Builders of small robots and automation axes need a servo motor with a planetary gearbox, a holding brake and absolute position sensing, ready to bolt in as one unit. They buy from dealers, who must be able to part motor from gearbox with hand tools and return only the faulty half. Most axes carry about 15 kg on a 100 mm arm. They must hold when power fails and restart without homing.

The maker is a machining and motor-winding shop that builds 5,000 a year. It has no gear grinder, and its winding machine cannot reach inside a closed stator.

| Need | Target or limit |
|---|---|
| Motor and reduction | 1 kW, 220 V three-phase from a separate drive; 5:1 |
| Output torque | 15.4 N m continuous at 600 rpm, 56 N m peak |
| Top output speed | 800 rpm |
| Shaft load, at the middle of the key | 3250 N radial; 1625 N axial, inward |
| Bearing life | 20,000 h at 600 rpm under 900 N radial |
| Hanging load on the brake | 10 N m, with a reserve of at least 1.4 |
| Backlash at the output | 5 arcmin at most |
| Machine face | 90 mm square; 80 mm pilot, 3 mm high; four M6 on a 100 mm circle |
| Shaft end | 20 mm diameter, 40 mm out, 6 × 6 × 28 key to DIN 6885, M6 end thread |
| Motor frame | 80 mm square; fixed cable outlets at most 15 mm proud |
| Length behind the machine face | 260 mm at most |
| Mass | 6.2 kg at most |
| Surroundings | IP54; continuous rating in 40 °C air on a 250 × 250 × 6 mm aluminium plate |
| Works cost | about 240 euros |

**Design reasoning**

**What the shaft asks of the motor**

At 3000 rpm, 1 kW is 3.18 N m. Through 5:1 at an assumed 97% efficiency, that gives 15.4 N m at 600 rpm. The 56 N m peak needs 11.6 N m at the rotor, and 800 rpm needs 4000 rpm. A 15 kg load on 100 mm takes 14.7 N m, just inside the continuous rating, which is itself still to be proved.

The harder case is the side load. The 3250 N acts 22 mm in front of the machine face, outside both bearings, so the front bearing carries more than the load itself.

**Two bearings, one on each side of the planets**

Both output bearings could sit in the front flange, leaving the planet carrier overhung. With 16 mm between them, the front one would carry 3250 × 50/16 = 10.2 kN. A 6205 bears 7.8 kN at rest, so that layout loses.

I put a 6205 in the flange and a thin 6906 behind the planets, 47 mm apart. The front one then carries 3250 × 81/47 = 5.6 kN and the rear one 3250 × 34/47 = 2.4 kN, of about 5. The 6205 is held both ways between shoulders and shimmed circlips and takes the axial load. The 6906 floats by 0.8 mm.

The shaft and carrier are one forging in 42CrMo4. In bending, the worst section is at the front bearing, 25 mm outside with an 18 mm bore: 110 N m over 1122 mm³ is 98 MPa. Even with a notch factor of 3 for circlip groove and corners that makes 295 MPa, under the 400 or so that tempered 42CrMo4 endures in rotation.

**Fitting 5:1 inside a 90 mm square**

A sun of 18 teeth and a ring of 72 give 1 + 72/18 = 5. Three planets of 27 teeth space evenly, because 90/3 is whole. Four do not, because 90/4 is 22.5.

At module 1 the ring's roots would reach a radius of 37.25 mm and break into its screw holes, which begin at 36.5. Module 0.9 brings the roots to 33.5.

At peak each mesh carries 11.6/(3 × 0.0081) = 477 N, and each planet pin twice that. Planets 14 mm wide run on needle cages. Sun and planets are hobbed in 16MnCr5 and carburised, and their flanks are ground by an outside firm. The ring sees only an estimated 410 MPa on its flanks, so it is broached in tempered 42CrMo4 and never quenched. It stays round and needs no flank grinding, which helps the cost.

Backlash comes from 0.02 mm of thinning on the planets' teeth and 0.006 mm of needle play: 0.026/20.25 is 4.4 arcmin. This leaves little room for error in the centres, so the spigots between flange, ring, adapter and motor are 0.01 to 0.04 mm tight at nominal size, and the ring's two centring bores are ground in one set-up.

**A joint the dealer can open**

A clamp coupling between motor and sun would need length and an access hole. I press the sun 0.03 mm tight into the hollow motor shaft, with a knurl behind the seat. The seat alone should hold 45 N m, against 11.6.

Four M6 screws, reached from behind in the recessed corners, then hold the motor. Its pilot is 0.04 mm tight, so it must also be eased out of the adapter. For this the front shield has an M3 thread in each of two opposite corners. Two M3 × 16 screws, turned a little at a time by turns, push against the adapter and part the halves. They are to come loose in the box, but aren't in the parts list yet. A larger thread would leave too little metal between the motor screw's hole and the shield's edge. The 18 mm sun and 19 mm shaft nose draw out through the carrier plate's 24 mm bore. The price is that the sun leaves with the motor, so backlash has to be checked again after an exchange. The planets are picked to suit the first sun, so a limit on the sun's tooth thickness must still be worked out that keeps any pair under 5 arcmin.

**A stator that opens for winding**

Overlapping coils would stand further out at both ends, so each of the twelve teeth has its own coil, facing ten poles. The active length is 60 mm. The rated shear at the rotor's surface is 3.18/(2π × 0.0224² × 0.060) = 17 kPa, reasonable without a fan.

The slot mouths are only 2.2 mm wide, and the winder cannot work inside a closed bore. The laminations are therefore slit behind each slot down to a 0.55 mm hinge, and right through at one. The pack opens flat, is wound with 32 turns of 0.85 mm wire a tooth, and rolls shut. Stator sheets are 0.35 mm thick because their flux alternates at 250 Hz. The rotor's are 0.5 mm.

The rotor carries two rows of ten magnets under a glass-fibre band, with a 0.6 mm gap to the stator.

**One extrusion, two housings**

A cast motor housing pulled along its axis would lean in by 98.5 × tan 1.5° = 2.6 mm a side, and the wall at the flats is only 2.5 mm. One 6063 extrusion avoids that, and its die serves both the stator and the brake housing. The front shield, rear shield, encoder cap and outlet block have bosses and pockets that suit A380 die casting, machined only at seats, joints and holes. The gearbox flange and adapter are turned from 6061 square bar, with no die to pay for.

The stator pack is shrunk in 0.1 mm tight. Aluminium outgrows steel, so about 0.03 mm is left at 100 °C and nothing at 135 °C. At the loose end of the tolerances only 0.04 mm is there cold, and it is gone near 65 °C. A pin through the housing into the pack then takes the torque.

**Brake and position sensing at the fast end**

A brake on the output shaft would need five times the torque. Behind the motor, a bought 3.2 N m spring-applied unit holds 16 N m at the output. Its disc rides on a toothed hub, and the rear bearing passes through the disc, so the rear end slides off without a press.

A magnet on the shaft's end faces an angle sensor, and a backup cell at the drive's end of the cable keeps the turn count alive. The output itself is not measured, so gear backlash stays in the reported position.

**Cables**

The power cable leaves forwards along the housing, which keeps its outlet block low. The block's two screws grip the jacket against a ribbed saddle and squeeze the grommet. Earth has a slack loop, so it is the last core to take a pull. The encoder cable also carries the brake supply. It is held at the cap by a crimped ferrule under a clamp plate. Its cores and the brake's leads are soldered to the encoder board, because small plugs don't last in the heat there. The price is that a new encoder cable needs a soldering iron.

**Assembly and service**

The wound stator goes into the hot housing, and the power cable is soldered while the connection ring is open. The rotor follows with its front shield, then brake housing, rear shield with brake, encoder and cap. The gearbox is built and greased separately and joined last.

The customer's M6 screws enter from behind the flange. The adapter's corners block a straight driver, so they need an angled key in the 44.5 mm gap.

**Check against the brief**

- Motor and reduction: 5:1 met; 1 kW at 220 V to be tested.
- Output torque: gears, shaft and bearings are sized for 15.4 and 56 N m. At peak the sun's flanks see 474 × √(477/(14 × 16.2) × 5/3) = 890 of about 1500 MPa, and its tooth roots about 4.5 × 477/(14 × 0.9) = 170 of 430. The motor's torque is to be tested.
- 800 rpm: to be tested.
- Shaft loads: met by calculation, 5.6 of 7.8 kN at the front bearing. The axial load does not raise that: 0.6 × 5.6 + 0.5 × 1.625 is only 4.2 kN.
- Bearing life: met by calculation for the load alone. At 900 N the 6205 carries 1.55 kN; (14/1.55)³ million turns is about 20,400 h, a margin of only 2%. Grease may give out sooner in the motor's heat: the motor bearings need a high-temperature grease, and its life has to be worked out.
- Hanging load: met, 16/10 = 1.6. A full 15 kg hanging at 100 mm is also held, but with only 16/14.7 = 1.09, which misses the reserve of 1.4. Most axes carry that load and it could fall on someone, so the brake must give at least 14.7 × 1.4/5 = 4.12 N m, and still release, at the heat estimated below; this may cost length and add heat beside the encoder.
- Restart without homing: to be tested with the backup cell.
- Backlash: 4.4 arcmin nominal; to be tested on every gearbox.
- Machine face: met, 90 mm square with an 80 × 3 mm pilot and four M6 holes on 100 mm.
- Shaft end: key, M6 thread and 40 mm reach are met. The 20 mm diameter runs for 36 of the 40 mm, up to a 25 mm shoulder; the buyer has still to be asked whether that is enough.
- Frame: met, 80 mm, with the outlet 12.3 mm proud of the 15 allowed.
- Length: met, 233 of 260 mm.
- Mass: not shown. The estimate is between 5.4 and 5.9 kg, close to the limit of 6.2; it must be added up again with the stronger brake, and weighed.
- Parting motor from gearbox: to be tested. Four screws hold it, and the tight pilot would still stick once they are out, so two jacking screws in the front shield's open corners push the halves apart.
- IP54: to be tested. Lip seals, O-rings, a gasket, grommets and sealant close the joints.
- Continuous rating on the small plate: missed as long as the encoder's chips are not proved for the heat, still to be tested, and the weakest point. I estimate 111 °C around the encoder, and there is no temperature sensor to warn of it; the encoder board must get one. NBR seals and PA6 bushes last only to 100 °C, so seals, gasket and grommets are FKM, the bushes, cable saddle and clamp plate are PPS, and the ball bearings have steel shields. Both cables have jackets for 125 °C. Their cores are insulated with FEP, good for 200 °C, because those of the power cable end beside the winding. The chips have to be chosen and checked for 125 °C, with the stronger brake's heat counted in.
- Works cost: not costed; that must be done for 5,000 a year, against about 240 euros, before release. The shared extrusion, the unquenched ring, the bar-turned gearbox case and the bought brake serve it; the parts and cables for 125 °C add to it, and the stronger brake will too.

**Not yet in the model that follows**

Each of these holds up release:

- Stronger brake: a load could drop.
- Encoder chips for 125 °C, and a temperature sensor: the continuous rating hangs on them.
- Loose jacking screws: the dealer needs them to part the halves.
- Limit on the sun's tooth thickness: without it, an exchanged motor could take the backlash over 5 arcmin.
- High-temperature grease in the motor bearings: their life hangs on it.

design.py (build123d, millimetres) builds the pieces and their assembly, and ends with product, the parts list, where each made piece names the folder of its shop programs. Its other words: bodies: what moves as one, the first standing still; joins: how the copies of a body hold; joints: a tree, each at 0 in the pose drawn; holds_by: the pair that keeps a setting, or hand, or load; loose: taken away before the rest moves; couples: gears, screws, belts and cables; cables: drawn only; order: each copy with the way it comes from, and how far; show: about six seconds of the product at work; stands: false if it is held, hung or bolted down; mounted: what a wall, door or bench holds; planet: wheels on a carrier; in_place: wound, tied or threaded where it sits; yearly: how many are made in a year; spec: the ratings, loads, sizes and flows of such a product; drives: what moves each axis; tools: tool points with their payload; tolerances: datums, sizes and fits that matter, by piece. Part 1 of 3:

FILE: design.py
"""Geared AC servo actuator: 80 mm frame, 1 kW, with holding brake, absolute encoder and 5:1 planetary stage."""

from math import acos, atan2, cos, degrees, hypot, pi, radians, sin, tan

from build123d import *


# Round pieces are built about their own Z axis, which lies along the product's X; their own Y points up.
# A turned profile is a list of (diameter, z) or (diameter, z, chamfer), from the output end to the encoder end.

# ---- Stations along the axis, from the output face
AXIS_Z = 45
X_NECK = 9.5
X_RING = 22
X_ADAPTER = 54
X_MOTOR = 70
X_HOUSING = 79
X_BRAKE_HOUSING = 177.5
X_REAR = 211
X_CAP = 215
X_CROWN = 221
X_END = 233

# ---- Fits and threads
SLIP = 0.03  # the magnet hub and the output pilot
CASE_SLIP = 0.05  # comes off the motor's spigots and the cap's
# The three spigots that centre carrier, ring and sun on each other have no play.
CENTRING_GRIP = 0.01  # H6/k6 in the ring's ground bores, and tighter when warm
PILOT_GRIP = 0.04  # the motor's pilot in the adapter, both turned
BEARING_GRIP = 0.01  # k5 on shafts
PRESS = 0.03  # rotor laminations on the shaft
SUN_PRESS = 0.03  # both faces are ground; the seat alone holds 45 N m, and a knurl behind it bites into the bore
STATOR_LIMITS, CORE_LIMITS = [-0.045, 0.045], [-0.045, 0.015]  # the stamped stator rim and rotor bore stay tight within these
KEY_GRIP = 0.02  # P9 keyways
PIN_GRIP = 0.01  # m6 pins in H7 holes
LEAD = 0.5  # lead-in chamfer
PITCH = {2: 0.4, 2.5: 0.45, 3: 0.5, 4: 0.7, 5: 0.8, 6: 1.0}
TAP_DRILL = {2: 1.6, 2.5: 2.05, 3: 2.5, 4: 3.3, 5: 4.2, 6: 5.0}
CLEARANCE = {2: 2.4, 2.5: 2.7, 3: 3.4, 4: 4.5, 5: 5.5, 6: 6.6}
DRILL_POINT = 140
SINK_D = {3: 6.8, 5: 11.3}  # countersinks for ISO 10642 heads

# ---- Bearings (bore, outside, width), lip seals, circlips (seat, groove, thickness, groove width)
OUTPUT_BEARING = (25, 52, 15)
CARRIER_BEARING = (30, 47, 9)
FRONT_BEARING = (20, 47, 14)
REAR_BEARING = (15, 32, 9)  # passes through the brake disc
OUTPUT_SEAL = (25, 40, 5)
MOTOR_SEAL = (20, 32, 5)
BORE_CLIP = (47, 49.5, 1.75, 1.85)  # DIN 472
FLANGE_CLIP = (52, 55, 2, 2.15)  # DIN 472
OUTPUT_CLIP = (25, 23.9, 1.2, 1.3)  # DIN 471
HUB_CLIP = (17, 16.2, 1.0, 1.1)  # DIN 471
SHIM_T = 0.5  # nominal; each ring of the output bearing gets the shim, 0.5 to 0.8, that leaves it under 0.03 of end play
SHAFT_SHIM, BORE_SHIM = (25.1, 32, SHIM_T), (42, 51.9, SHIM_T)
X_OUTPUT_SEAL = -3
X_OUTPUT_BEARING = 4.5
X_OUTPUT_BEARING_END = X_OUTPUT_BEARING + OUTPUT_BEARING[2]
X_OUTPUT_CLIP = X_OUTPUT_BEARING - SHIM_T - OUTPUT_CLIP[2]
X_FLANGE_CLIP = X_OUTPUT_BEARING_END + SHIM_T
X_CARRIER_BEARING, CARRIER_FLOAT = 54.5, 0.8
X_FRONT_BEARING = 74
X_REAR_BEARING = 201.5
CORD = 1.5  # O-rings
CORD_ROOM = 1.2
CORD_GROOVE_W = 2

# ---- Gear stage
MODULE = 0.9
PRESSURE_ANGLE = 20
SUN_TEETH, PLANET_TEETH, RING_TEETH = 18, 27, 72
RATIO = 1 + RING_TEETH / SUN_TEETH
# Sun and planets have ground flanks (ISO 1328 grade 5), and the planets come in grades of tooth thickness 0.005 apart, picked for each gearbox.
POSITION = 0.02  # the zone that pin seats, bearing seats and dowel holes keep to their piece's register, so that the meshes keep their play
RING_POSITION, ADAPTER_POSITION = 0.01, 0.025  # the ring's two bores, ground in one set-up, and the adapter's two, turned
BACKLASH = 0.02  # off the planets' teeth; with the needles' play 4.4 arcmin at the output
TOOTH_CASE = 0.25  # carburised; 0.2 is left after grinding, round a tough core
ORBIT = MODULE * (SUN_TEETH + PLANET_TEETH) / 2
PLANET_ANGLES = (0, 120, 240)
PLANET_W = 14
PLANET_D = MODULE * (PLANET_TEETH + 2)
NEEDLES = (8, 11, 13)
NEEDLE_D = (NEEDLES[1] - NEEDLES[0]) / 2
PIN_D, PIN_L, PIN_SEAT, PIN_VENT_D = NEEDLES[0] + PIN_GRIP, 26, 5.5, 4  # m6 pins, shut in between carrier and plate
NEEDLE_PLAY = 0.006  # pins and bores are sorted in classes of 0.002 and paired
RACEWAY_D = PIN_D + 2 * NEEDLE_D + NEEDLE_PLAY
WASHER = (8.2, 14, 0.5)
END_PLAY = 0.2
SUN_W, SUN_SHANK_D, SUN_SHANK_L = 16, 12, 18
SUN_D = MODULE * (SUN_TEETH + 2)
SUN_KNURL = (1.5, 5.5)  # from the teeth, along the shank; it is the last to enter the bore
POSE = 90

# ---- Gearbox case
BOX = 90
BOX_CORNER_D = 120
NECK_D = 89
RING_D = 89.5
RING_L = X_ADAPTER - X_RING
PILOT_D, PILOT_H = 80, 3  # 90 mm reducer face: 80 pilot, four M6 on a 100 circle
MOUNT_CIRCLE = 100
SCALLOP_R = 7.5
CENTRING_D, CENTRING_H, CENTRING_BORE = 67.5, 5, 61
CENTRING_GROOVE_Z = 1.5  # from the joint face to the O-ring's groove
CENTRING_LANDS = (CENTRING_GROOVE_Z / 2, CENTRING_H - 2 * LEAD)  # on both sides of that groove
RING_SCREW_R, RING_SCREW_START = 39.25, 60
ADAPTER_SCREW_R, ADAPTER_SCREW_START = 40.5, 30
M5_BORE_D, M5_BORE_H = 9, 5.5
FLANGE_TAP, RING_TAP, ADAPTER_GRIP = 10.5, 8, 9.5
DOWEL_D, DOWEL_L, DOWEL_AT, DOWEL_DEPTH = 5, 40, (0, -RING_SCREW_R), 6
DOWEL_HOLE_D = 5.1  # in flange and adapter: their spigots centre them, and the dowel only clocks them
MOTOR_PILOT_D, MOTOR_PILOT_H = 70, 3  # 80 mm servo face: 70 pilot, four M6 on a 90 circle
MOTOR_CIRCLE = 90
ADAPTER_L = X_MOTOR - X_ADAPTER

FLANGE_GROOVE_Z = X_FLANGE_CLIP + FLANGE_CLIP[2] - FLANGE_CLIP[3]
FLANGE_FLOOR, FLANGE_END = X_RING + 2, X_RING + CENTRING_H
FLANGE_OUT = [(PILOT_D - SLIP, -PILOT_H, LEAD), (PILOT_D - SLIP, 0), (BOX_CORNER_D, 0, 0.3), (BOX_CORNER_D, X_NECK, 0.3), (NECK_D, X_NECK),
              (NECK_D, X_RING, 0.3), (CENTRING_D + CENTRING_GRIP, X_RING), (CENTRING_D + CENTRING_GRIP, FLANGE_END, LEAD)]
FLANGE_BORE = [(OUTPUT_SEAL[1], -PILOT_H, LEAD), (OUTPUT_SEAL[1], X_OUTPUT_SEAL + OUTPUT_SEAL[2]), (36, X_OUTPUT_SEAL + OUTPUT_SEAL[2]),
               (36, X_OUTPUT_BEARING - 0.5), (46, X_OUTPUT_BEARING - 0.5), (46, X_OUTPUT_BEARING), (OUTPUT_BEARING[1], X_OUTPUT_BEARING),
               (OUTPUT_BEARING[1], FLANGE_FLOOR, LEAD), (CENTRING_BORE, FLANGE_FLOOR), (CENTRING_BORE, FLANGE_END, 0.3)]
RING_TIP_D = MODULE * (RING_TEETH - 2)
RING_SEAT = 7.5  # the teeth take only the middle of the ring
RING_OUT = [(RING_D, 0, LEAD), (RING_D, RING_L, LEAD)]
RING_BORE = [(CENTRING_D, 0, LEAD), (CENTRING_D, RING_SEAT), (RING_TIP_D, RING_SEAT), (RING_TIP_D, RING_L - RING_SEAT),
             (CENTRING_D, RING_L - RING_SEAT), (CENTRING_D, RING_L, LEAD)]
ADAPTER_SEAT = X_CARRIER_BEARING + CARRIER_BEARING[2] + CARRIER_FLOAT - X_ADAPTER  # the rear carrier bearing floats
ADAPTER_THROAT_D = 43
ADAPTER_LEDGE = ADAPTER_L - MOTOR_PILOT_H - CORD_ROOM  # the motor's pilot presses an O-ring on it
ADAPTER_GROOVE_Z = -CENTRING_GROOVE_Z - CORD_GROOVE_W
ADAPTER_OUT = [(CENTRING_D + CENTRING_GRIP, -CENTRING_H, LEAD), (CENTRING_D + CENTRING_GRIP, 0), (BOX_CORNER_D, 0, 0.3), (BOX_CORNER_D, ADAPTER_L, LEAD)]
ADAPTER_BORE = [(CENTRING_BORE, -CENTRING_H, 0.3), (CENTRING_BORE, 0.5), (CARRIER_BEARING[1], 0.5, LEAD), (CARRIER_BEARING[1], ADAPTER_SEAT),
                (ADAPTER_THROAT_D, ADAPTER_SEAT), (ADAPTER_THROAT_D, ADAPTER_LEDGE), (MOTOR_PILOT_D, ADAPTER_LEDGE), (MOTOR_PILOT_D, ADAPTER_L, LEAD)]

# ---- Carrier with the output shaft; its origin lies in the output face
OUT_D, OUT_L, OUT_SHOULDER = 20, 40, -4  # 20 x 40 shaft end with a DIN 6885 key
OUT_KEY, OUT_KEY_DEPTH, OUT_KEY_Z = (6, 28), 3.5, -22
OUT_KEYWAY = (OUT_KEY[0] - KEY_GRIP, OUT_KEY[1])
OUT_TAP = 14  # M6 end thread
CARRIER_D = 58
X_DISC, X_WINDOW = 24.5, 31
X_PLANET = X_WINDOW + WASHER[2] + END_PLAY / 2
X_PLATE = X_WINDOW + PLANET_W + 2 * WASHER[2] + END_PLAY
WINDOW_W = 28.5
POST_R, POST_START, POST_TAP = 22.5, 60, 11
SUN_ROOM_D = 22
GREASE_ROOM_D, X_GREASE_ROOM = 18, 7
X_SUN = X_PLANET - 1.1
X_SHAFT = X_SUN + SUN_W
OUT_SEAT_D = OUTPUT_BEARING[0] + BEARING_GRIP
CARRIER_OUT = [(OUT_D, -OUT_L, 1), (OUT_D, OUT_SHOULDER), (OUT_SEAT_D, OUT_SHOULDER, 1), (OUT_SEAT_D, X_OUTPUT_BEARING_END), (31.5, X_OUTPUT_BEARING_END, 0.3),
               (31.5, X_DISC), (CARRIER_D, X_DISC, LEAD), (CARRIER_D, X_PLATE, LEAD)]
X_SUN_ROOM = X_SUN - 1.5
CARRIER_BORE = [(GREASE_ROOM_D, X_GREASE_ROOM), (GREASE_ROOM_D, X_SUN_ROOM), (SUN_ROOM_D, X_SUN_ROOM), (SUN_ROOM_D, X_PLATE, LEAD)]
PLATE_T, PLATE_BORE_D = 6.8, 24
PLATE_SEAT = X_CARRIER_BEARING - X_PLATE
PLATE_L = PLATE_SEAT + CARRIER_BEARING[2]
PLATE_OUT = [(CARRIER_D, 0, LEAD), (CARRIER_D, PLATE_T, LEAD), (33, PLATE_T), (33, PLATE_SEAT), (CARRIER_BEARING[0] + BEARING_GRIP, PLATE_SEAT),
             (CARRIER_BEARING[0] + BEARING_GRIP, PLATE_L, LEAD)]
PLATE_BORE = [(PLATE_BORE_D, 0, LEAD), (PLATE_BORE_D, PLATE_L, LEAD)]
SUN_OUT = [(SUN_D, 0, 0.3), (SUN_D, SUN_W, 0.3), (SUN_SHANK_D + SUN_PRESS, SUN_W), (SUN_SHANK_D + SUN_PRESS, SUN_W + SUN_SHANK_L, 0.8)]
PLANET_OUT = [(PLANET_D, 0, 0.3), (PLANET_D, PLANET_W, 0.3)]
PLANET_BORE = [(RACEWAY_D, 0, 0.3), (RACEWAY_D, PLANET_W, 0.3)]
SLEEVE_BORE, SLEEVE_WALL, SLEEVE_L = 19.8, 1.5, 36.5  # the sleeve is sprung open by the shaft
SLEEVE_CHANNEL = (6.4, 12.7)  # for the key: its width, and its height above the axis

# ---- Motor frame
FRAME = 80
FRAME_FLAT = 51
RECESS_R = 8.5
FRAME_EDGE_R = 1
FRAME_BORE = 72  # as extruded
TIE_AT = (-21.5, 35.5)  # four tie screws at each end stand like a pinwheel
CAP_SCREW_AT = (21.5, 35.5)
TIE_TAP, CAP_TAP = 9.5, 7.5
HOUSING_L = X_BRAKE_HOUSING - X_HOUSING
BRAKE_HOUSING_L = X_REAR - X_BRAKE_HOUSING
JOINT_H = 2.5  # spigot between the two housings
REAR_SPIGOT_D, REAR_SPIGOT_H = 73.5, 5
DRAFT_OUT, DRAFT_IN = 1.5, 3
STOCK = 0.5  # on the machined faces of die castings

# ---- Stator and rotor
STATOR_D, STATOR_BORE = 75, 46
SHRINK_FIT = 0.1  # 0.03 is left with the housing at 100 C, and holds 140 N m; it is gone at 135 C, and then the stator pin holds
SHEET, SHEETS = 0.5, 120
STACK_L = SHEET * SHEETS
STATOR_SHEET = 0.35  # thinner than the rotor's, because its flux turns at 250 Hz
STATOR_COUNT = int(STACK_L / STATOR_SHEET)
STATOR_PITCH = (STACK_L - STATOR_SHEET) / (STATOR_COUNT - 1)  # with the bonding varnish
X_STACK = 100
X_STACK_END = X_STACK + STACK_L
SLOTS, POLES = 12, 10
TOOTH_W, SHOE_X, YOKE_X, SLOT_MOUTH, SLOT_CORNER_R = 5.5, 24.4, 33, 2.2, 0.25
PEG_X, PEG_HOLE_D, PEG_D, PEG_L = 34.2, 1.5, 1.4, 2.5
CLEAT_X, CLEAT_W = 35.9, 4.4  # a notch behind each tooth aligns the stack; the top one takes the stator pin
STATOR_PIN_D, STATOR_PIN_L, STATOR_PIN_X = 4, 4, -7.5  # through the housing's wall, behind the front edge of the strip of gasket that the grommet presses
# The yoke is slit behind each slot, up to a thin hinge at its rim, and right through at one. The pack is opened out flat, wound, and rolled shut.
HINGE_T, HINGE_HOLE_D = 0.55, 0.8
SLIT_W = 0.02  # the slits are sheared and have no gap; drawn as hairlines
HINGE_R = (STATOR_D + SHRINK_FIT - HINGE_HOLE_D) / 2 - HINGE_T
JOINT_ANGLES = [360 * (k + 0.5) / SLOTS for k in range(SLOTS)]  # the last is the open one
LINER_T, LINER_OUT, LINER_LAP = 0.2, 2.3, (27, 31)  # the paper stands out at both ends, which gives 2.5 of creepage, and its two flaps overlap
SADDLE_T, SADDLE_R, CHEEK_H = 3, 0.7, 8.5
INNER_CHEEK_H = 7.5  # clears the front shield's bearing boss; the connection ring lies on the outer cheeks
COIL_BUILD = (3, 4.8)  # three layers at the shoe, five at the yoke
CORE_BORE, CORE_FLAT = 22, 18.8
CORE_TAB_W, CORE_TAB_H, TAB_PLAY = 4, 1, 0.1
CORE_HOLE_D, CORE_HOLE_R = 5, 15.2
MAGNET_W, MAGNET_D, MAGNET_ROWS, RIB_H = 10.6, 44.4, 2, 0.8
MAGNET_L = 29.7  # the packs are stacked to their length within 0.25, and the two rows leave 0.6
BAND_T = 0.2
BALANCE_D, BALANCE_T = 44, 4
BALANCE_BORE_D = CORE_BORE - PRESS  # shrunk on 0.06 tight, of which 0.04 is left at 100 C
BALANCE_OUT = [(BALANCE_D, 0, LEAD), (BALANCE_D, BALANCE_T, LEAD)]
BALANCE_BORE = [(BALANCE_BORE_D, 0, LEAD), (BALANCE_BORE_D, BALANCE_T, LEAD)]
BOARD_T = 1.6
X_RING_BOARD = X_STACK_END + CHEEK_H
RING_BOARD_D, RING_BOARD_BORE = 70, 46
PAD_R, PAD_HOLE_D = 30.5, 1.6  # every pad lies over the dip between two coils, 2 clear of them with its soldered wire end
LEAD_PADS = {"U": -15, "V": 45, "W": 165}  # angles of the cable cores' pads
START_PADS = {"U": 15, "V": 75, "W": 135}  # where each phase's wire begins
STAR_PADS = {"U": 195, "V": 255, "W": 315}  # and ends

# ---- Brake
BRAKE_D, BRAKE_BORE, BRAKE_BODY_L = 65, 42, 18
BRAKE_COIL = (47, 55, 11.5)
BRAKE_SCREW_R, BRAKE_SCREW_START, BRAKE_TAP = 25, 90, 5.5
BRAKE_POST_R, BRAKE_POST_D = 30, 4
BRAKE_SPRING_D, BRAKE_SPRING_WIRE, BRAKE_SPRING_L = 3.8, 0.7, 10  # six press with 200 N
ARMATURE_T, DISC_T, BRAKE_PLATE_T, DISC_D, BRAKE_PLAY = 4, 4, 2.5, 54, 0.05  # the play on both sides of the disc is the armature's stroke
X_BRAKE_BODY = X_REAR - BRAKE_BODY_L
X_ARMATURE = X_BRAKE_BODY - ARMATURE_T  # drawn released; without current the springs shut it on the disc
X_BRAKE_DISC = X_ARMATURE - BRAKE_PLAY - DISC_T
X_BRAKE_PLATE = X_BRAKE_DISC - BRAKE_PLAY - BRAKE_PLATE_T
BRAKE_THROAT_D = 37
BRAKE_LEAD_ANGLE, BRAKE_LEAD_R = 135, 25  # the leads leave the brake's rear face, through a bush in the shield, to the encoder board
HUB_TEETH, HUB_ROOT_D, HUB_TIP_D, HUB_PLAY = 24, 32.5, 35.5, 0.03
HUB_BOSS_D, HUB_BOSS_L = 25, 3.5
HUB_L, X_HUB, HUB_LEAD = 12, 180, 1.5  # the teeth run out in a cone, which gathers the loose disc
HUB_KEY, HUB_KEY_DEPTH = (5, 10), 3
HUB_KEYWAY = (HUB_KEY[0] - KEY_GRIP, HUB_KEY[1])

# ---- Motor shaft; z from its front end
X_SHAFT_END = 214
X_MAGNET_HUB = X_REAR_BEARING + REAR_BEARING[2]
SHAFT_L = X_SHAFT_END - X_SHAFT
SHAFT_NOSE_D, SHAFT_COLLAR_D, SHAFT_WAIST_D, SHAFT_TAIL_D, SHAFT_TAP = 19, 26, 19.5, 8, 8.5
FRONT_SEAT_D, CORE_SEAT_D, REAR_SEAT_D = FRONT_BEARING[0] + BEARING_GRIP, CORE_BORE + PRESS, REAR_BEARING[0] + BEARING_GRIP
X_NOSE, X_COLLAR, X_CORE, X_CORE_END = X_MOTOR - 5, X_FRONT_BEARING + FRONT_BEARING[2], X_STACK - BALANCE_T, X_STACK_END + BALANCE_T + 1
SHAFT_OUT = [(d, x - X_SHAFT, edge) for d, x, edge in (
    (SHAFT_NOSE_D, X_SHAFT, LEAD), (SHAFT_NOSE_D, X_NOSE - 2, 0), (FRONT_SEAT_D, X_NOSE, 0), (FRONT_SEAT_D, X_COLLAR, 0),
    (SHAFT_COLLAR_D, X_COLLAR, 0.3), (SHAFT_COLLAR_D, X_CORE, 0.3), (CORE_SEAT_D, X_CORE, 0), (CORE_SEAT_D, X_CORE_END, LEAD),
    (SHAFT_WAIST_D, X_CORE_END, 0), (SHAFT_WAIST_D, X_HUB, 0.3), (HUB_CLIP[0], X_HUB, 0), (HUB_CLIP[0], X_REAR_BEARING, 0.1),
    (REAR_SEAT_D, X_REAR_BEARING, 0), (REAR_SEAT_D, X_MAGNET_HUB, LEAD), (SHAFT_TAIL_D - SLIP, X_MAGNET_HUB, 0), (SHAFT_TAIL_D - SLIP, X_SHAFT_END, 0.3))]
SUN_SEAT_L, SHAFT_HOLLOW_D, SHAFT_HOLLOW_L = SUN_SHANK_L + 1.5, 11, 46
SHAFT_BORE = [(SUN_SHANK_D, 0, 0.6), (SUN_SHANK_D, SUN_SEAT_L), (SHAFT_HOLLOW_D, SUN_SEAT_L), (SHAFT_HOLLOW_D, SHAFT_HOLLOW_L)]

# ---- Front shield; z from the motor face
SHIELD_T, SHIELD_CORNER_R = 8, 6
SHIELD_LAND = X_HOUSING - X_MOTOR
NOTCH_W, NOTCH_DEPTH = 8.5, 5
JACK_AT = (28.6, 37)  # M3 jacking threads, between a motor screw's hole and the edge; a screw's head just clears the housing
FRONT_SPIGOT_END, FRONT_BOSS_END, FRONT_GROOVE_Z = 15, 21.5, 11
FRONT_SEAT_Z = X_FRONT_BEARING - X_MOTOR
FRONT_CLIP_Z = FRONT_SEAT_Z + FRONT_BEARING[2]
FRONT_SEAL_Z = MOTOR_SEAL[2] - MOTOR_PILOT_H + 0.3
FRONT_RIBS, FRONT_RIB_W = 8, 3
FRONT_OUT = [(MOTOR_PILOT_D + PILOT_GRIP, -MOTOR_PILOT_H, LEAD), (MOTOR_PILOT_D + PILOT_GRIP, 0), (110, 0), (110, SHIELD_LAND), (STATOR_D - CASE_SLIP, SHIELD_LAND),
             (STATOR_D - CASE_SLIP, FRONT_SPIGOT_END, LEAD), (60, FRONT_SPIGOT_END), (60, FRONT_BOSS_END)]
FRONT_BORE = [(MOTOR_SEAL[1], -MOTOR_PILOT_H, 0.3), (MOTOR_SEAL[1], FRONT_SEAL_Z), (29, FRONT_SEAL_Z), (29, FRONT_SEAT_Z - 0.5), (41, FRONT_SEAT_Z - 0.5),
              (41, FRONT_SEAT_Z), (FRONT_BEARING[1], FRONT_SEAT_Z), (FRONT_BEARING[1], FRONT_BOSS_END, LEAD)]

# ---- Housings
HOUSING_BORE = [(STATOR_D, 0, LEAD), (STATOR_D, X_STACK_END - X_HOUSING), (FRAME_BORE, X_STACK_END - X_HOUSING), (FRAME_BORE, HOUSING_L - JOINT_H - 0.3),
                (STATOR_D, HOUSING_L - JOINT_H - 0.3), (STATOR_D, HOUSING_L, 0.3)]
BRAKE_HOUSING_OUT = [(STATOR_D - CASE_SLIP, -JOINT_H, LEAD), (STATOR_D - CASE_SLIP, 0), (110, 0), (110, BRAKE_HOUSING_L)]
BRAKE_HOUSING_BORE = [(FRAME_BORE, -JOINT_H), (FRAME_BORE, 2), (REAR_SPIGOT_D, 2), (REAR_SPIGOT_D, BRAKE_HOUSING_L, LEAD)]

# ---- Rear shield; z from its joint face
REAR_T = X_CAP - X_REAR
REAR_BOSS_Z = X_REAR_BEARING - X_REAR - 0.5
WAVE_ROOM = 1.5
REAR_FLOOR_Z = X_MAGNET_HUB + WAVE_ROOM - X_REAR
REAR_GROOVE_Z = -3.3
REAR_WELL_D = 66  # the brake's seat
CAP_PILOT_D, CAP_PILOT_H = 62, 2.5
X_ENCODER = 222
ENCODER_D, ENCODER_POST_R, ENCODER_POST_D, ENCODER_TAP = 46, 19, 6, 5.5
REAR_OUT = [(60, REAR_BOSS_Z), (60, -REAR_SPIGOT_H), (REAR_SPIGOT_D - CASE_SLIP, -REAR_SPIGOT_H, LEAD), (REAR_SPIGOT_D - CASE_SLIP, 0), (110, 0), (110, REAR_T),
            (CAP_PILOT_D - CASE_SLIP, REAR_T), (CAP_PILOT_D - CASE_SLIP, REAR_T + CAP_PILOT_H, LEAD), (50, REAR_T + CAP_PILOT_H), (50, X_ENCODER - X_REAR)]
REAR_BORE = [(REAR_BEARING[1], REAR_BOSS_Z, LEAD), (REAR_BEARING[1], REAR_FLOOR_Z), (22, REAR_FLOOR_Z), (22, X_ENCODER - X_REAR)]

# ---- Encoder
SENSOR_MAGNET = (10, 2.5)  # a solid disc: 105 mT at the sensor, 1.2 away
MAGNET_HUB_D, MAGNET_HUB_L = 14, 9.2
HUB_SINK_D = 7.4  # the screw's head lies 0.3 under the magnet
MAGNET_SEAT_Z = MAGNET_HUB_L - SENSOR_MAGNET[1]
MAGNET_HUB_OUT = [(MAGNET_HUB_D, 0, 0.3), (MAGNET_HUB_D, MAGNET_HUB_L, 0.3)]
MAGNET_HUB_BORE = [(SHAFT_TAIL_D, 0, 0.3), (SHAFT_TAIL_D, X_SHAFT_END - X_MAGNET_HUB + 0.3), (CLEARANCE[3], X_SHAFT_END - X_MAGNET_HUB + 0.3),
                   (CLEARANCE[3], MAGNET_SEAT_Z, (HUB_SINK_D - CLEARANCE[3]) / 2), (SENSOR_MAGNET[0] + 0.1, MAGNET_SEAT_Z), (SENSOR_MAGNET[0] + 0.1, MAGNET_HUB_L, 0.3)]
ENCODER_NOTCH_R = 4  # in the board's rim, for the brake's leads
# All cores are soldered to the board, because small plugs don't last at the 111 C around it
SIGNAL_WAYS, WAY_PITCH, SIGNAL_PAD_ANGLE = 8, 1.25, 270
SIGNAL_PAD_R, SIGNAL_PAD_HOLE_D = (13, 15), 0.7  # two staggered rows
BRAKE_PAD_R, BRAKE_PAD_HOLE_D = 13.6, 0.9

# ---- Encoder cap; z from its joint face
CAP_BASE, CAP_FLAT = 78, 50
CAP_BASE_T, CAP_L = X_CROWN - X_CAP, X_END - X_CAP
CAP_NOTCH_AT, CAP_NOTCH_R = (-22.5, 34), 5.5
CROWN, CROWN_CORNER_D, CROWN_RIDGE_R, CAP_EDGE_R = 62, 62, 1.5, 0.5
CROWN_SCALLOP_AT, CROWN_SCALLOP_R = (21, 30.5), 8
CAP_ROOM_D, CAP_WALL = 50, 2.2
CAP_BORE = [(CAP_PILOT_D + 2 * CORD_GROOVE_W, 0), (CAP_PILOT_D + 2 * CORD_GROOVE_W, CORD_ROOM), (CAP_PILOT_D, CORD_ROOM, 0.3),
            (CAP_PILOT_D, CAP_PILOT_H + 0.5)]
PAD_Y, PAD_Z = 30.5, 12  # the milled seat of the clamp plate, and the cable's place on it
CLAMP = (19, 11.5, 4)
CLAMP_SCREW_X = 7
CLAMP_TAP = 4.6  # blind, so that no water follows the screws
SIGNAL_CABLE_D, SIGNAL_HOLE_D = 6.5, 7
CAP_HOLE_D, SIGNAL_SEAT_D, SIGNAL_SEAT = 8, 9.5, 3  # the cores go through the hole; the seat's floor is bare
SIGNAL_GROMMET = (6.2, SIGNAL_SEAT_D, 3)
# A ferrule is crimped on the jacket and the folded-back screen. The clamp plate holds its flange down, through the grommet
FERRULE_BORE, FERRULE_D, FERRULE_L, FERRULE_FLANGE = 5.9, 7.4, 3.5, (9.3, 0.5)

# ---- Power outlet; the block's origin is the middle of its underside
BLOCK = (25, 30, 11.5)
X_BLOCK = X_BRAKE_HOUSING - BLOCK[0] / 2
BLOCK_SKIRT, BLOCK_TOP_W, BLOCK_TOP_END, BLOCK_BACK_H = 4.5, 21, 5, 5.5
BLOCK_SCREW_X, BLOCK_SCREW_Y, BLOCK_NOTCH_W = -1.5, 10, 6.4
GASKET_T, GASKET_ROOM = 1, 0.8
BLOCK_BOSS_D = 6  # the block stands on two bare bosses, which earth it and set the gasket's squeeze
SPOT_D, SPOT_DEPTH = 7, 0.2  # bare spot faces in the housing, under the bosses and the earth lug
GASKET_WINDOW = (-6.2, 10.5, 26.8, 2)  # from, to, width, corner radius
SEALING_RING = (3.1, 6, 0.5)  # under the block's screws, whose holes run into the motor
POWER_CABLE_D, POWER_CABLE_Z = 7.5, 5
GROMMET_W, GROMMET_L, GROMMET_X, GROMMET_BORE = 10, 4, -11, 7.2
BLOCK_ROOM_W, BLOCK_ROOM_END, BLOCK_ROOM_H = 8.6, 10.5, 9
CROSS_ROOM_X, CROSS_ROOM_W = 3, 25.2  # across the block's rear end, for the earth lug and the cores' way down
# Cord grip: the block's screws draw its rib down between the two ribs of a saddle, each 0.6 into the jacket
GRIP_X, GRIP_L, GRIP_W, GRIP_RIB_T, GRIP_BITE, GRIP_FLOOR, GRIP_H, GRIP_PLAY = -3.5, 4.6, 9.6, 1.2, 0.6, 1.5, 4.6, 0.2
JACKET_END_X = 1
WIRE_HOLE_AT, WIRE_HOLE_D, BUSH_L = (6, 8), 6, 5
EARTH_AT, EARTH_WASHER_T = (6.7, -9), 0.4
LUG_D, LUG_L, LUG_BARREL_L, LUG_T = 6, 11, 5, 0.8  # DIN 46234 3-1
TOP_Z = AXIS_Z + FRAME / 2

# ---- Labels
FILM_T = 0.1
NAMEPLATE, NAMEPLATE_AT = (41, 25), (100, 49.5)
RATIO_LABEL_L, RATIO_LABEL_ARC, X_RATIO_LABEL, RATIO_LABEL_START = 26, 61, 27.5, 56


# ======== Geometry shared by the pieces ========
def polar(r, angle):
    return r * cos(radians(angle)), r * sin(radians(angle))


def spun(point, angle):
    """A point turned about the origin."""
    return polar(hypot(*point[:2]), degrees(atan2(point[1], point[0])) + angle)


def circle_of(r, count, start=0):
    return [polar(r, start + 360 * k / count) for k in range(count)]


def pinwheel(point):
    return [spun(point, 90 * k) for k in range(4)]


def chain(profile, inside=False):
    """A turned profile as (radius, z), with its chamfers cut."""
    beyond = 999 if inside else 0
    points = [Vector(beyond, profile[0][1]), *(Vector(p[0] / 2, p[1]) for p in profile), Vector(beyond, profile[-1][1])]
    out = []
    for before, corner, after, p in zip(points, points[1:], points[2:], profile):
        size = p[2] if len(p) > 2 else 0
        out += [corner + (before - corner).normalized() * size, corner + (after - corner).normalized() * size] if size else [corner]
    return [(round(v.X, 4), round(v.Y, 4)) for v in out]


def half_section(points, rounded=0):
    """A sketch to revolve, through (radius, z)."""
    with BuildSketch(Plane.XZ) as sketch:
        Polygon(*points, align=None)
        if rounded:
            fillet([v for v in sketch.vertices() if v.X > 0], rounded)
    return sketch.sketch


def turned(outside, bore=None):
    """The half section between an outer profile and a bore; without a bore, down to the axis."""
    return half_section(chain(outside) + (chain(bore, True)[::-1] if bore else [(0, outside[-1][1]), (0, outside[0][1])]))


def bored(bore):
    """The half section of what a bore takes away."""
    return half_section(chain(bore, True) + [(0, bore[-1][1]), (0, bore[0][1])])


def band(d0, d1, z, length):
    """The half section of a ring or a groove."""
    return half_section([(d0 / 2, z), (d1 / 2, z), (d1 / 2, z + length), (d0 / 2, z + length)])


def drill_depth(size, depth):
    """Full-diameter depth of the core hole under a thread."""
    return round(depth + 2 * PITCH[size], 1)


def point_length(d):
    return d / 2 / tan(radians(DRILL_POINT / 2))


def blind(d, depth):
    """A drilled hole from z = 0 down."""
    with BuildPart() as hole:
        revolve(half_section([(0, 0), (d / 2, 0), (d / 2, -depth), (0, -depth - point_length(d))]), Axis.Z)
    return hole.part


def tapped(size, depth):
    """A blind tapped hole from z = 0 down."""
    with BuildPart() as hole:
        add(blind(TAP_DRILL[size], drill_depth(size, depth)))
        Cylinder(size / 2, depth, align=(Align.CENTER, Align.CENTER, Align.MAX))
    return hole.part


def on_face(z, points, front=False):
    """Places for holes in a face at z that looks to the rear, or to the front."""
    return [Location((x, y, z), (180 * front, 0, 0)) for x, y in points]


def flank(teeth, thin=0.0, inside=False):
    """One involute flank of a tooth that lies on +X, from root to tip, as (radius, angle). For the ring it is a flank of a gap."""
    pitch_r = MODULE * teeth / 2
    base_r = pitch_r * cos(radians(PRESSURE_ANGLE))
    low, high = (pitch_r - MODULE, pitch_r + 1.25 * MODULE) if inside else (pitch_r - 1.25 * MODULE, pitch_r + MODULE)
    involute = lambda a: tan(a) - a
    half = lambda r: degrees((pi * MODULE / 2 - thin) / (2 * pitch_r) + involute(radians(PRESSURE_ANGLE)) - involute(acos(min(base_r / r, 1))))
    first = low if inside else max(base_r, low + 0.4 * MODULE)
    points = [(r, half(r)) for r in (first + (high - first) * k / 4 for k in range(5))]
    return points if inside else [(low, half(first) + degrees(0.3 * MODULE / low)), *points]


def gear_outline(teeth, thin=0.0, inside=False):
    side = flank(teeth, thin, inside)
    with BuildLine() as tooth:
        for way in (-1, 1):
            points = [polar(r, way * a) for r, a in side]
            if inside:
                ThreePointArc(*points[::2])
            else:
                TangentArc(points[1], points[0], tangent=polar(-1, way * side[1][1]))
                ThreePointArc(*points[1:4])
                ThreePointArc(*points[3:])
        (root_r, root_a), (tip_r, tip_a) = side[0], side[-1]
        ThreePointArc(polar(tip_r, -tip_a), (tip_r, 0), polar(tip_r, tip_a))
        ThreePointArc(polar(root_r, root_a), polar(root_r, 180 / teeth), polar(root_r, 360 / teeth - root_a))
    return Face(Wire([edge.rotate(Axis.Z, 360 * k / teeth) for k in range(teeth) for edge in tooth.edges()]))


def frame_outline(size=FRAME, flat=FRAME_FLAT):
    """The motor's square, its corners recessed for the flange screws."""
    with BuildSketch() as sketch:
        Rectangle(size, size)
        with GridLocations(flat + 30, flat + 30, 2, 2):
            RectangleRounded(30, 30, RECESS_R, mode=Mode.SUBTRACT)
        fillet([v for v in sketch.vertices() if max(abs(v.X), abs(v.Y)) > size / 2 - 0.01], FRAME_EDGE_R)
    return sketch.sketch


def u_slots(places, width, reach=14):
    """Slots with a round end at each place (x, y, direction in which it opens)."""
    with BuildSketch() as sketch:
        for x, y, way in places:
            with Locations(Location((x, y), way) * Pos(reach / 2, 0)):
                SlotCenterToCenter(reach, width)
    return sketch.sketch


def keyway(key, depth, d, z):
    """The pocket for a DIN 6885 A key, on the +X side of a shaft."""
    with BuildPart() as pocket:
        with BuildSketch(Plane.YZ.offset(d / 2 - depth)):
            with Locations((0, z)):
                SlotOverall(key[1], key[0], rotation=90)
        extrude(amount=depth + 1)
    return pocket.part


MOUNT_HOLES = circle_of(MOUNT_CIRCLE / 2, 4, 45)
MOTOR_HOLES = circle_of(MOTOR_CIRCLE / 2, 4, 45)
RING_SCREWS = circle_of(RING_SCREW_R, 4, RING_SCREW_START)
ADAPTER_SCREWS = circle_of(ADAPTER_SCREW_R, 4, ADAPTER_SCREW_START)
PIN_HOLES = [polar(ORBIT, a) for a in PLANET_ANGLES]
POST_SCREWS = circle_of(POST_R, 3, POST_START)
TIE_HOLES = pinwheel(TIE_AT)
CAP_HOLES = pinwheel(CAP_SCREW_AT)
JACK_HOLES = pinwheel(JACK_AT)[1::2]
BRAKE_SCREWS = circle_of(BRAKE_SCREW_R, 3, BRAKE_SCREW_START)
BRAKE_POSTS = circle_of(BRAKE_POST_R, 3, 30)
BRAKE_SPRINGS = circle_of(BRAKE_POST_R, 6)
BRAKE_LEAD_AT = polar(BRAKE_LEAD_R, BRAKE_LEAD_ANGLE)
CORE_HOLES = circle_of(CORE_HOLE_R, POLES)
ENCODER_POSTS = circle_of(ENCODER_POST_R, 2)
# The encoder board's pads, as (across, outward) towards their angle
SIGNAL_PADS = [(WAY_PITCH * (k - (SIGNAL_WAYS - 1) / 2), SIGNAL_PAD_R[k % 2]) for k in range(SIGNAL_WAYS)]
BRAKE_PADS = [(-WAY_PITCH, BRAKE_PAD_R), (WAY_PITCH, BRAKE_PAD_R)]
BLOCK_SCREWS = [(BLOCK_SCREW_X, y) for y in (-BLOCK_SCREW_Y, BLOCK_SCREW_Y)]
CLAMP_SCREWS = [(x, 0) for x in (-CLAMP_SCREW_X, CLAMP_SCREW_X)]


# ======== Gearbox ========
def make_output_flange():
    with BuildPart() as flange:
        revolve(turned(FLANGE_OUT, FLANGE_BORE), Axis.Z)
        Box(BOX, BOX, 100, mode=Mode.INTERSECT)
        revolve(band(*FLANGE_CLIP[:2], FLANGE_GROOVE_Z, FLANGE_CLIP[3]), Axis.Z, mode=Mode.SUBTRACT)
        revolve(band(CENTRING_D - 2 * CORD_ROOM, CENTRING_D + 1, X_RING + CENTRING_GROOVE_Z, CORD_GROOVE_W), Axis.Z, mode=Mode.SUBTRACT)
        with BuildSketch(Plane.XY.offset(X_NECK)):
            with Locations(*MOUNT_HOLES):
                Circle(SCALLOP_R)
        extrude(amount=FLANGE_END, mode=Mode.SUBTRACT)
        with Locations(*MOUNT_HOLES):
            Hole(CLEARANCE[6] / 2)
        with Locations(*on_face(X_RING, RING_SCREWS)):
            add(tapped(5, FLANGE_TAP), mode=Mode.SUBTRACT)
        with Locations(*on_face(X_RING, [DOWEL_AT])):
            add(blind(DOWEL_HOLE_D, DOWEL_DEPTH), mode=Mode.SUBTRACT)
    return flange.part


def make_ring_gear():
    # Broached in tempered steel of 30 HRC and never quenched, so that it stays round; its flanks see 410 MPa at peak torque and bear 700.
    with BuildPart() as ring:
        revolve(turned(RING_OUT, RING_BORE), Axis.Z)
        with Locations(*on_face(RING_L, RING_SCREWS)):
            CounterBoreHole(CLEARANCE[5] / 2, M5_BORE_D / 2, M5_BORE_H)
        with Locations(*on_face(RING_L, ADAPTER_SCREWS)):
            add(tapped(5, RING_TAP), mode=Mode.SUBTRACT)
        with Locations(DOWEL_AT):
            Hole(DOWEL_D / 2)
        extrude(gear_outline(RING_TEETH, inside=True), RING_L, dir=(0, 0, 1), mode=Mode.SUBTRACT)
    return ring.part


def make_adapter():
    with BuildPart() as adapter:
        revolve(turned(ADAPTER_OUT, ADAPTER_BORE), Axis.Z)
        revolve(band(CENTRING_D - 2 * CORD_ROOM, CENTRING_D + 1, ADAPTER_GROOVE_Z, CORD_GROOVE_W), Axis.Z, mode=Mode.SUBTRACT)
        with BuildPart(mode=Mode.INTERSECT) as bar:
            with Locations((0, 0, ADAPTER_L)):
                Box(BOX, BOX, 30, align=(Align.CENTER, Align.CENTER, Align.MAX))
            chamfer(bar.edges().group_by(Axis.Z)[-1], LEAD)
        with Locations(*on_face(ADAPTER_L, ADAPTER_SCREWS)):
            CounterBoreHole(CLEARANCE[5] / 2, M5_BORE_D / 2, ADAPTER_L - ADAPTER_GRIP)
        with Locations(*MOTOR_HOLES):
            Hole(6 / 2)
        with Locations(*on_face(0, [DOWEL_AT], front=True)):
            add(blind(DOWEL_HOLE_D, DOWEL_DEPTH), mode=Mode.SUBTRACT)
    return adapter.part


def make_carrier():
    with BuildPart() as carrier:
        revolve(turned(CARRIER_OUT), Axis.Z)
        revolve(bored(CARRIER_BORE), Axis.Z, mode=Mode.SUBTRACT)
        revolve(band(OUTPUT_CLIP[1], OUT_SEAT_D + 1, X_OUTPUT_CLIP, OUTPUT_CLIP[3]), Axis.Z, mode=Mode.SUBTRACT)
        windows = u_slots([(*polar(ORBIT, a), a) for a in PLANET_ANGLES], WINDOW_W)
        extrude(Pos(0, 0, X_WINDOW) * windows, X_PLATE - X_WINDOW, mode=Mode.SUBTRACT)
        with Locations(*on_face(X_WINDOW, PIN_HOLES)):
            CounterBoreHole(PIN_VENT_D / 2, NEEDLES[0] / 2, PIN_SEAT, X_WINDOW - X_DISC)
        with Locations(*on_face(X_PLATE, POST_SCREWS)):
            add(tapped(5, POST_TAP), mode=Mode.SUBTRACT)
        with Locations(*on_face(-OUT_L, [(0, 0)], front=True)):
            add(tapped(6, OUT_TAP), mode=Mode.SUBTRACT)
        add(keyway(OUT_KEYWAY, OUT_KEY_DEPTH, OUT_D, OUT_KEY_Z), mode=Mode.SUBTRACT)
    return carrier.part


def make_carrier_plate():
    with BuildPart() as plate:
        revolve(turned(PLATE_OUT, PLATE_BORE), Axis.Z)
        with Locations(*on_face(0, PIN_HOLES, front=True)):
            CounterBoreHole(PIN_VENT_D / 2, NEEDLES[0] / 2, PIN_SEAT)
        with Locations(*on_face(PLATE_T, POST_SCREWS)):
            CounterSinkHole(CLEARANCE[5] / 2, SINK_D[5] / 2, counter_sink_angle=90)
    return plate.part


def make_sun():
    with BuildPart() as sun:
        revolve(turned(SUN_OUT), Axis.Z)
        with BuildPart(mode=Mode.SUBTRACT):
            Cylinder(SUN_D, SUN_W, align=(Align.CENTER, Align.CENTER, Align.MIN))
            extrude(gear_outline(SUN_TEETH), SUN_W, dir=(0, 0, 1), mode=Mode.SUBTRACT)
    return sun.part


def make_planet():
    with BuildPart() as planet:
        extrude(gear_outline(PLANET_TEETH, BACKLASH), PLANET_W, dir=(0, 0, 1))
        revolve(turned([(PLANET_D + 0.2, z, c + 0.1) for _, z, c in PLANET_OUT], PLANET_BORE), Axis.Z, mode=Mode.INTERSECT)
    return planet.part


def make_thrust_washer():
    with BuildPart() as washer:
        revolve(band(*WASHER[:2], 0, WASHER[2]), Axis.Z)
    return washer.part


# ======== Motor case ========
def lean(height, angle=DRAFT_IN):
    return height * tan(radians(angle))


def cast_front_shield():
    """As it leaves the die, parted at the rear of its square plate."""
    front, rim, boss = -MOTOR_PILOT_H - STOCK, FRONT_SPIGOT_END + STOCK, FRONT_BOSS_END + STOCK
    pilot, spigot = MOTOR_PILOT_D / 2 + STOCK, STATOR_D / 2 + STOCK
    with BuildPart() as shield:
        with BuildSketch(Plane.XY.offset(SHIELD_T)):
            RectangleRounded(FRAME, FRAME, SHIELD_CORNER_R)
        extrude(amount=-SHIELD_T - STOCK, taper=DRAFT_OUT)
        extrude(Pos(0, 0, SHIELD_T) * frame_outline(), SHIELD_LAND + STOCK - SHIELD_T, taper=DRAFT_OUT)
        revolve(half_section([(0, front), (pilot - 0.15, front), (pilot, -STOCK), (spigot, SHIELD_LAND), (spigot - 0.2, rim), (30, rim), (30, boss), (0, boss)]), Axis.Z)
        # Well round the bearing boss, ribbed, and a relief in the pilot
        revolve(half_section([(27.6, 4), (33, 4), (33 + lean(21), 25), (27.6 - lean(21, 2), 25)], 1), Axis.Z, mode=Mode.SUBTRACT)
        with BuildSketch(Plane.XY.offset(3.5)):
            with PolarLocations(30.3, FRONT_RIBS, 22.5):
                Rectangle(8, FRONT_RIB_W)
        extrude(amount=8.5, taper=DRAFT_IN)
        revolve(half_section([(20.5, 0), (31, 0), (31 + lean(6, 6), -6), (20.5 - lean(6, 6), -6)], 1), Axis.Z, mode=Mode.SUBTRACT)
        revolve(half_section([(0, front), (15.6, front), (15.2, 1.8), (13.8, 1.8), (14, FRONT_SEAT_Z + STOCK), (22.55, FRONT_SEAT_Z + STOCK), (23.2, boss), (0, boss)]),
                Axis.Z, mode=Mode.SUBTRACT)
        notches = u_slots([(*at, 90 + 90 * k) for k, at in enumerate(TIE_HOLES)], NOTCH_W)
        extrude(Pos(0, 0, NOTCH_DEPTH) * notches, -NOTCH_DEPTH - STOCK, taper=-DRAFT_IN, mode=Mode.SUBTRACT)
        with BuildSketch(Plane.XY.offset(SHIELD_T)):
            with Locations(*MOTOR_HOLES):
                Circle(2.5)
        extrude(amount=-SHIELD_T - STOCK, taper=-3.5, mode=Mode.SUBTRACT)
    return shield.part


def make_front_shield():
    with BuildPart() as shield:
        add(cast_front_shield())
        revolve(turned(FRONT_OUT, FRONT_BORE), Axis.Z, mode=Mode.INTERSECT)
        revolve(band(*BORE_CLIP[:2], FRONT_CLIP_Z, BORE_CLIP[3]), Axis.Z, mode=Mode.SUBTRACT)
        revolve(band(STATOR_D - 2 * CORD_ROOM, STATOR_D + 1, FRONT_GROOVE_Z, CORD_GROOVE_W), Axis.Z, mode=Mode.SUBTRACT)
        with Locations(*MOTOR_HOLES):
            Hole(CLEARANCE[6] / 2)
        with Locations(*JACK_HOLES):
            Hole(3 / 2)
        with Locations(*TIE_HOLES):
            Hole(CLEARANCE[4] / 2)
    return shield.part


def on_top(x, y):
    """A place on the stator housing's top face, given as under the outlet block."""
    return Location((y, FRAME / 2, X_BLOCK + x - X_HOUSING), (-90, 0, 0))


def make_stator_housing():
    with BuildPart() as housing:
        extrude(frame_outline(), HOUSING_L)
        revolve(bored(HOUSING_BORE), Axis.Z, mode=Mode.SUBTRACT)
        with Locations(*on_face(0, TIE_HOLES, front=True), *on_face(HOUSING_L, TIE_HOLES)):
            add(tapped(4, TIE_TAP), mode=Mode.SUBTRACT)
        with Locations(*(on_top(*at) for at in (*BLOCK_SCREWS, EARTH_AT))):
            CounterBoreHole(3 / 2, SPOT_D / 2, SPOT_DEPTH, 8)
        with Locations(on_top(*WIRE_HOLE_AT)):
            Hole(WIRE_HOLE_D / 2, 8)
        with Locations(on_top(STATOR_PIN_X, 0)):
            Hole(STATOR_PIN_D / 2, 8)
    return housing.part


def make_brake_housing():
    with BuildPart() as housing:
        extrude(Pos(0, 0, -JOINT_H) * frame_outline(), BRAKE_HOUSING_L + JOINT_H)
        revolve(turned(BRAKE_HOUSING_OUT, BRAKE_HOUSING_BORE), Axis.Z, mode=Mode.INTERSECT)
        with Locations(*TIE_HOLES):
            Hole(CLEARANCE[4] / 2)
        with Locations(*on_face(BRAKE_HOUSING_L, CAP_HOLES)):
            add(tapped(3, CAP_TAP), mode=Mode.SUBTRACT)
    return housing.part

def cast_rear_shield():
    """As it leaves the die, parted at its joint face."""
    boss, rim, top = REAR_BOSS_Z - STOCK, -REAR_SPIGOT_H - STOCK, REAR_T + CAP_PILOT_H + STOCK
    spigot, pilot, hub, well = REAR_SPIGOT_D / 2 + STOCK, CAP_PILOT_D / 2 + STOCK, BRAKE_BORE / 2 + 0.3, REAR_WELL_D / 2 - 0.6
    seat = REAR_BEARING[1] / 2 - STOCK
    with BuildPart() as shield:
        extrude(Pos(0, 0, -STOCK) * frame_outline(), REAR_T + 2 * STOCK, taper=DRAFT_OUT)
        revolve(half_section([(0, boss), (hub, boss), (hub + 0.45, -STOCK), (well, -STOCK), (well + 0.35, rim), (spigot - 0.2, rim), (spigot, -STOCK), (spigot, 1),
                              (pilot, REAR_T), (pilot - 0.15, top), (0, top)]), Axis.Z)
        # Tray for the encoder, with two posts for its board
        revolve(half_section([(0, REAR_T), (29.2, REAR_T), (29.2 + lean(6, 6), REAR_T + 6), (0, REAR_T + 6)], 0.8), Axis.Z, mode=Mode.SUBTRACT)
        with BuildSketch(Plane.XY.offset(REAR_T)):
            with Locations(*ENCODER_POSTS):
                Circle(ENCODER_POST_D / 2 + 0.4)
        extrude(amount=X_ENCODER - X_CAP + STOCK, taper=DRAFT_IN)
        revolve(half_section([(0, boss), (seat + 0.2, boss), (seat - 0.3, REAR_FLOOR_Z - STOCK), (10.3, REAR_FLOOR_Z - STOCK), (10.6, REAR_T), (0, REAR_T)]), Axis.Z, mode=Mode.SUBTRACT)
    return shield.part


def make_rear_shield():
    with BuildPart() as shield:
        add(cast_rear_shield())
        revolve(turned(REAR_OUT, REAR_BORE), Axis.Z, mode=Mode.INTERSECT)
        revolve(band(REAR_SPIGOT_D - 2 * CORD_ROOM, REAR_SPIGOT_D + 1, REAR_GROOVE_Z, CORD_GROOVE_W), Axis.Z, mode=Mode.SUBTRACT)
        revolve(band(BRAKE_BORE - 0.1, REAR_WELL_D, -15, 15), Axis.Z, mode=Mode.SUBTRACT)
        with Locations(*TIE_HOLES):
            Hole(CLEARANCE[4] / 2)
        with Locations(*CAP_HOLES):
            Hole(CLEARANCE[3] / 2)
        with Locations(*on_face(REAR_T, BRAKE_SCREWS)):
            CounterSinkHole(CLEARANCE[3] / 2, SINK_D[3] / 2, counter_sink_angle=90)
        with Locations(BRAKE_LEAD_AT):
            Hole(WIRE_HOLE_D / 2)
        with Locations(*on_face(X_ENCODER - X_REAR, ENCODER_POSTS)):
            add(tapped(2.5, ENCODER_TAP), mode=Mode.SUBTRACT)
    return shield.part


def cast_encoder_cap():
    """As it leaves the die, parted at its joint face."""
    with BuildPart() as cap:
        with BuildSketch(Plane.XY.offset(-STOCK)) as base:
            add(frame_outline(CAP_BASE, CAP_FLAT))
            add(u_slots([(*at, 90 + 90 * k) for k, at in enumerate(pinwheel(CAP_NOTCH_AT))], 2 * CAP_NOTCH_R), mode=Mode.SUBTRACT)
            fillet(base.vertices(Select.LAST), 0.8)
        extrude(amount=CAP_BASE_T + STOCK, taper=DRAFT_OUT)
        with BuildSketch(Plane.XY.offset(CAP_BASE_T)) as crown:
            Rectangle(CROWN, CROWN)
            with Locations(*pinwheel(CROWN_SCALLOP_AT), *pinwheel(CROWN_SCALLOP_AT[::-1])):
                Circle(CROWN_SCALLOP_R, mode=Mode.SUBTRACT)
            with PolarLocations(CROWN_CORNER_D / 2, 4, 45):
                Rectangle(20, 20, align=(Align.MIN, Align.CENTER), mode=Mode.SUBTRACT)
            fillet(crown.vertices(Select.LAST), CROWN_RIDGE_R)
            fillet([v for v in crown.vertices() if max(abs(v.X), abs(v.Y)) > CROWN / 2 - 0.01], FRAME_EDGE_R)
        extrude(amount=CAP_L - CAP_BASE_T, taper=DRAFT_OUT)
        fillet(cap.edges().group_by(Axis.Z)[-1], CAP_EDGE_R)
        mouth, room, roof = CAP_PILOT_D / 2 - STOCK, CAP_ROOM_D / 2, CAP_L - CAP_WALL
        revolve(half_section([(0, -3), (mouth + 0.4, -3), (mouth - 0.1, CAP_PILOT_H), (room, CAP_PILOT_H), (room - lean(roof - CAP_PILOT_H), roof), (0, roof)], 1),
                Axis.Z, mode=Mode.SUBTRACT)
    return cap.part


def on_pad(x):
    return Location((x, PAD_Y, PAD_Z), (-90, 0, 0))


def make_encoder_cap():
    with BuildPart() as cap:
        add(cast_encoder_cap())
        split(bisect_by=Plane.XY)
        revolve(bored(CAP_BORE), Axis.Z, mode=Mode.SUBTRACT)
        with Locations((0, PAD_Y, CAP_BASE_T)):
            Box(32, 2, CAP_L, align=(Align.CENTER, Align.MIN, Align.MIN), mode=Mode.SUBTRACT)
        with Locations(*CAP_HOLES):
            Hole(CLEARANCE[3] / 2)
        with Locations(on_pad(0)):
            CounterBoreHole(CAP_HOLE_D / 2, SIGNAL_SEAT_D / 2, SIGNAL_SEAT, 8)
        with Locations(*(on_pad(x) for x, _ in CLAMP_SCREWS)):
            add(tapped(2, CLAMP_TAP), mode=Mode.SUBTRACT)
    return cap.part


def make_clamp_plate():
    with BuildPart() as plate:
        with BuildSketch():
            RectangleRounded(*CLAMP[:2], 0.8)
            Circle(SIGNAL_HOLE_D / 2, mode=Mode.SUBTRACT)
            with Locations(*CLAMP_SCREWS):
                Circle(CLEARANCE[2] / 2, mode=Mode.SUBTRACT)
        extrude(amount=CLAMP[2], taper=1)
    return plate.part


def arch(width, centre, plane=Plane.YZ):
    """A round-headed opening across X, standing on z = 0."""
    with BuildSketch(plane) as sketch:
        with BuildLine():
            foot = width / 2 + lean(centre)
            Polyline((-width / 2, centre), (-foot, 0), (foot, 0), (width / 2, centre))
            ThreePointArc((width / 2, centre), (0, centre + width / 2 - lean(width / 2)), (-width / 2, centre))
        make_face()
    return sketch.sketch


def block_body():
    """The outside of the outlet block."""
    length, width, height = BLOCK
    with BuildPart() as block:
        with BuildSketch():
            RectangleRounded(length, width, 0.8)
        extrude(amount=height, taper=DRAFT_OUT)
        with BuildSketch(Plane.YZ):
            Polygon((-width, -1), (width, -1), (width / 2, BLOCK_SKIRT - 0.2), (BLOCK_TOP_W / 2, height), (-BLOCK_TOP_W / 2, height), (-width / 2, BLOCK_SKIRT - 0.2), align=None)
        extrude(amount=length, both=True, mode=Mode.INTERSECT)
        with BuildSketch(Plane.XZ):
            Polygon((BLOCK_TOP_END, height), (length / 2, BLOCK_BACK_H), (length / 2, height), align=None)
        extrude(amount=width, both=True, mode=Mode.SUBTRACT)
        notches = u_slots([(x, y, 90 if y > 0 else -90) for x, y in BLOCK_SCREWS], BLOCK_NOTCH_W)
        extrude(Pos(0, 0, BLOCK_SKIRT) * notches, height, taper=-DRAFT_IN, mode=Mode.SUBTRACT)
    return block.part
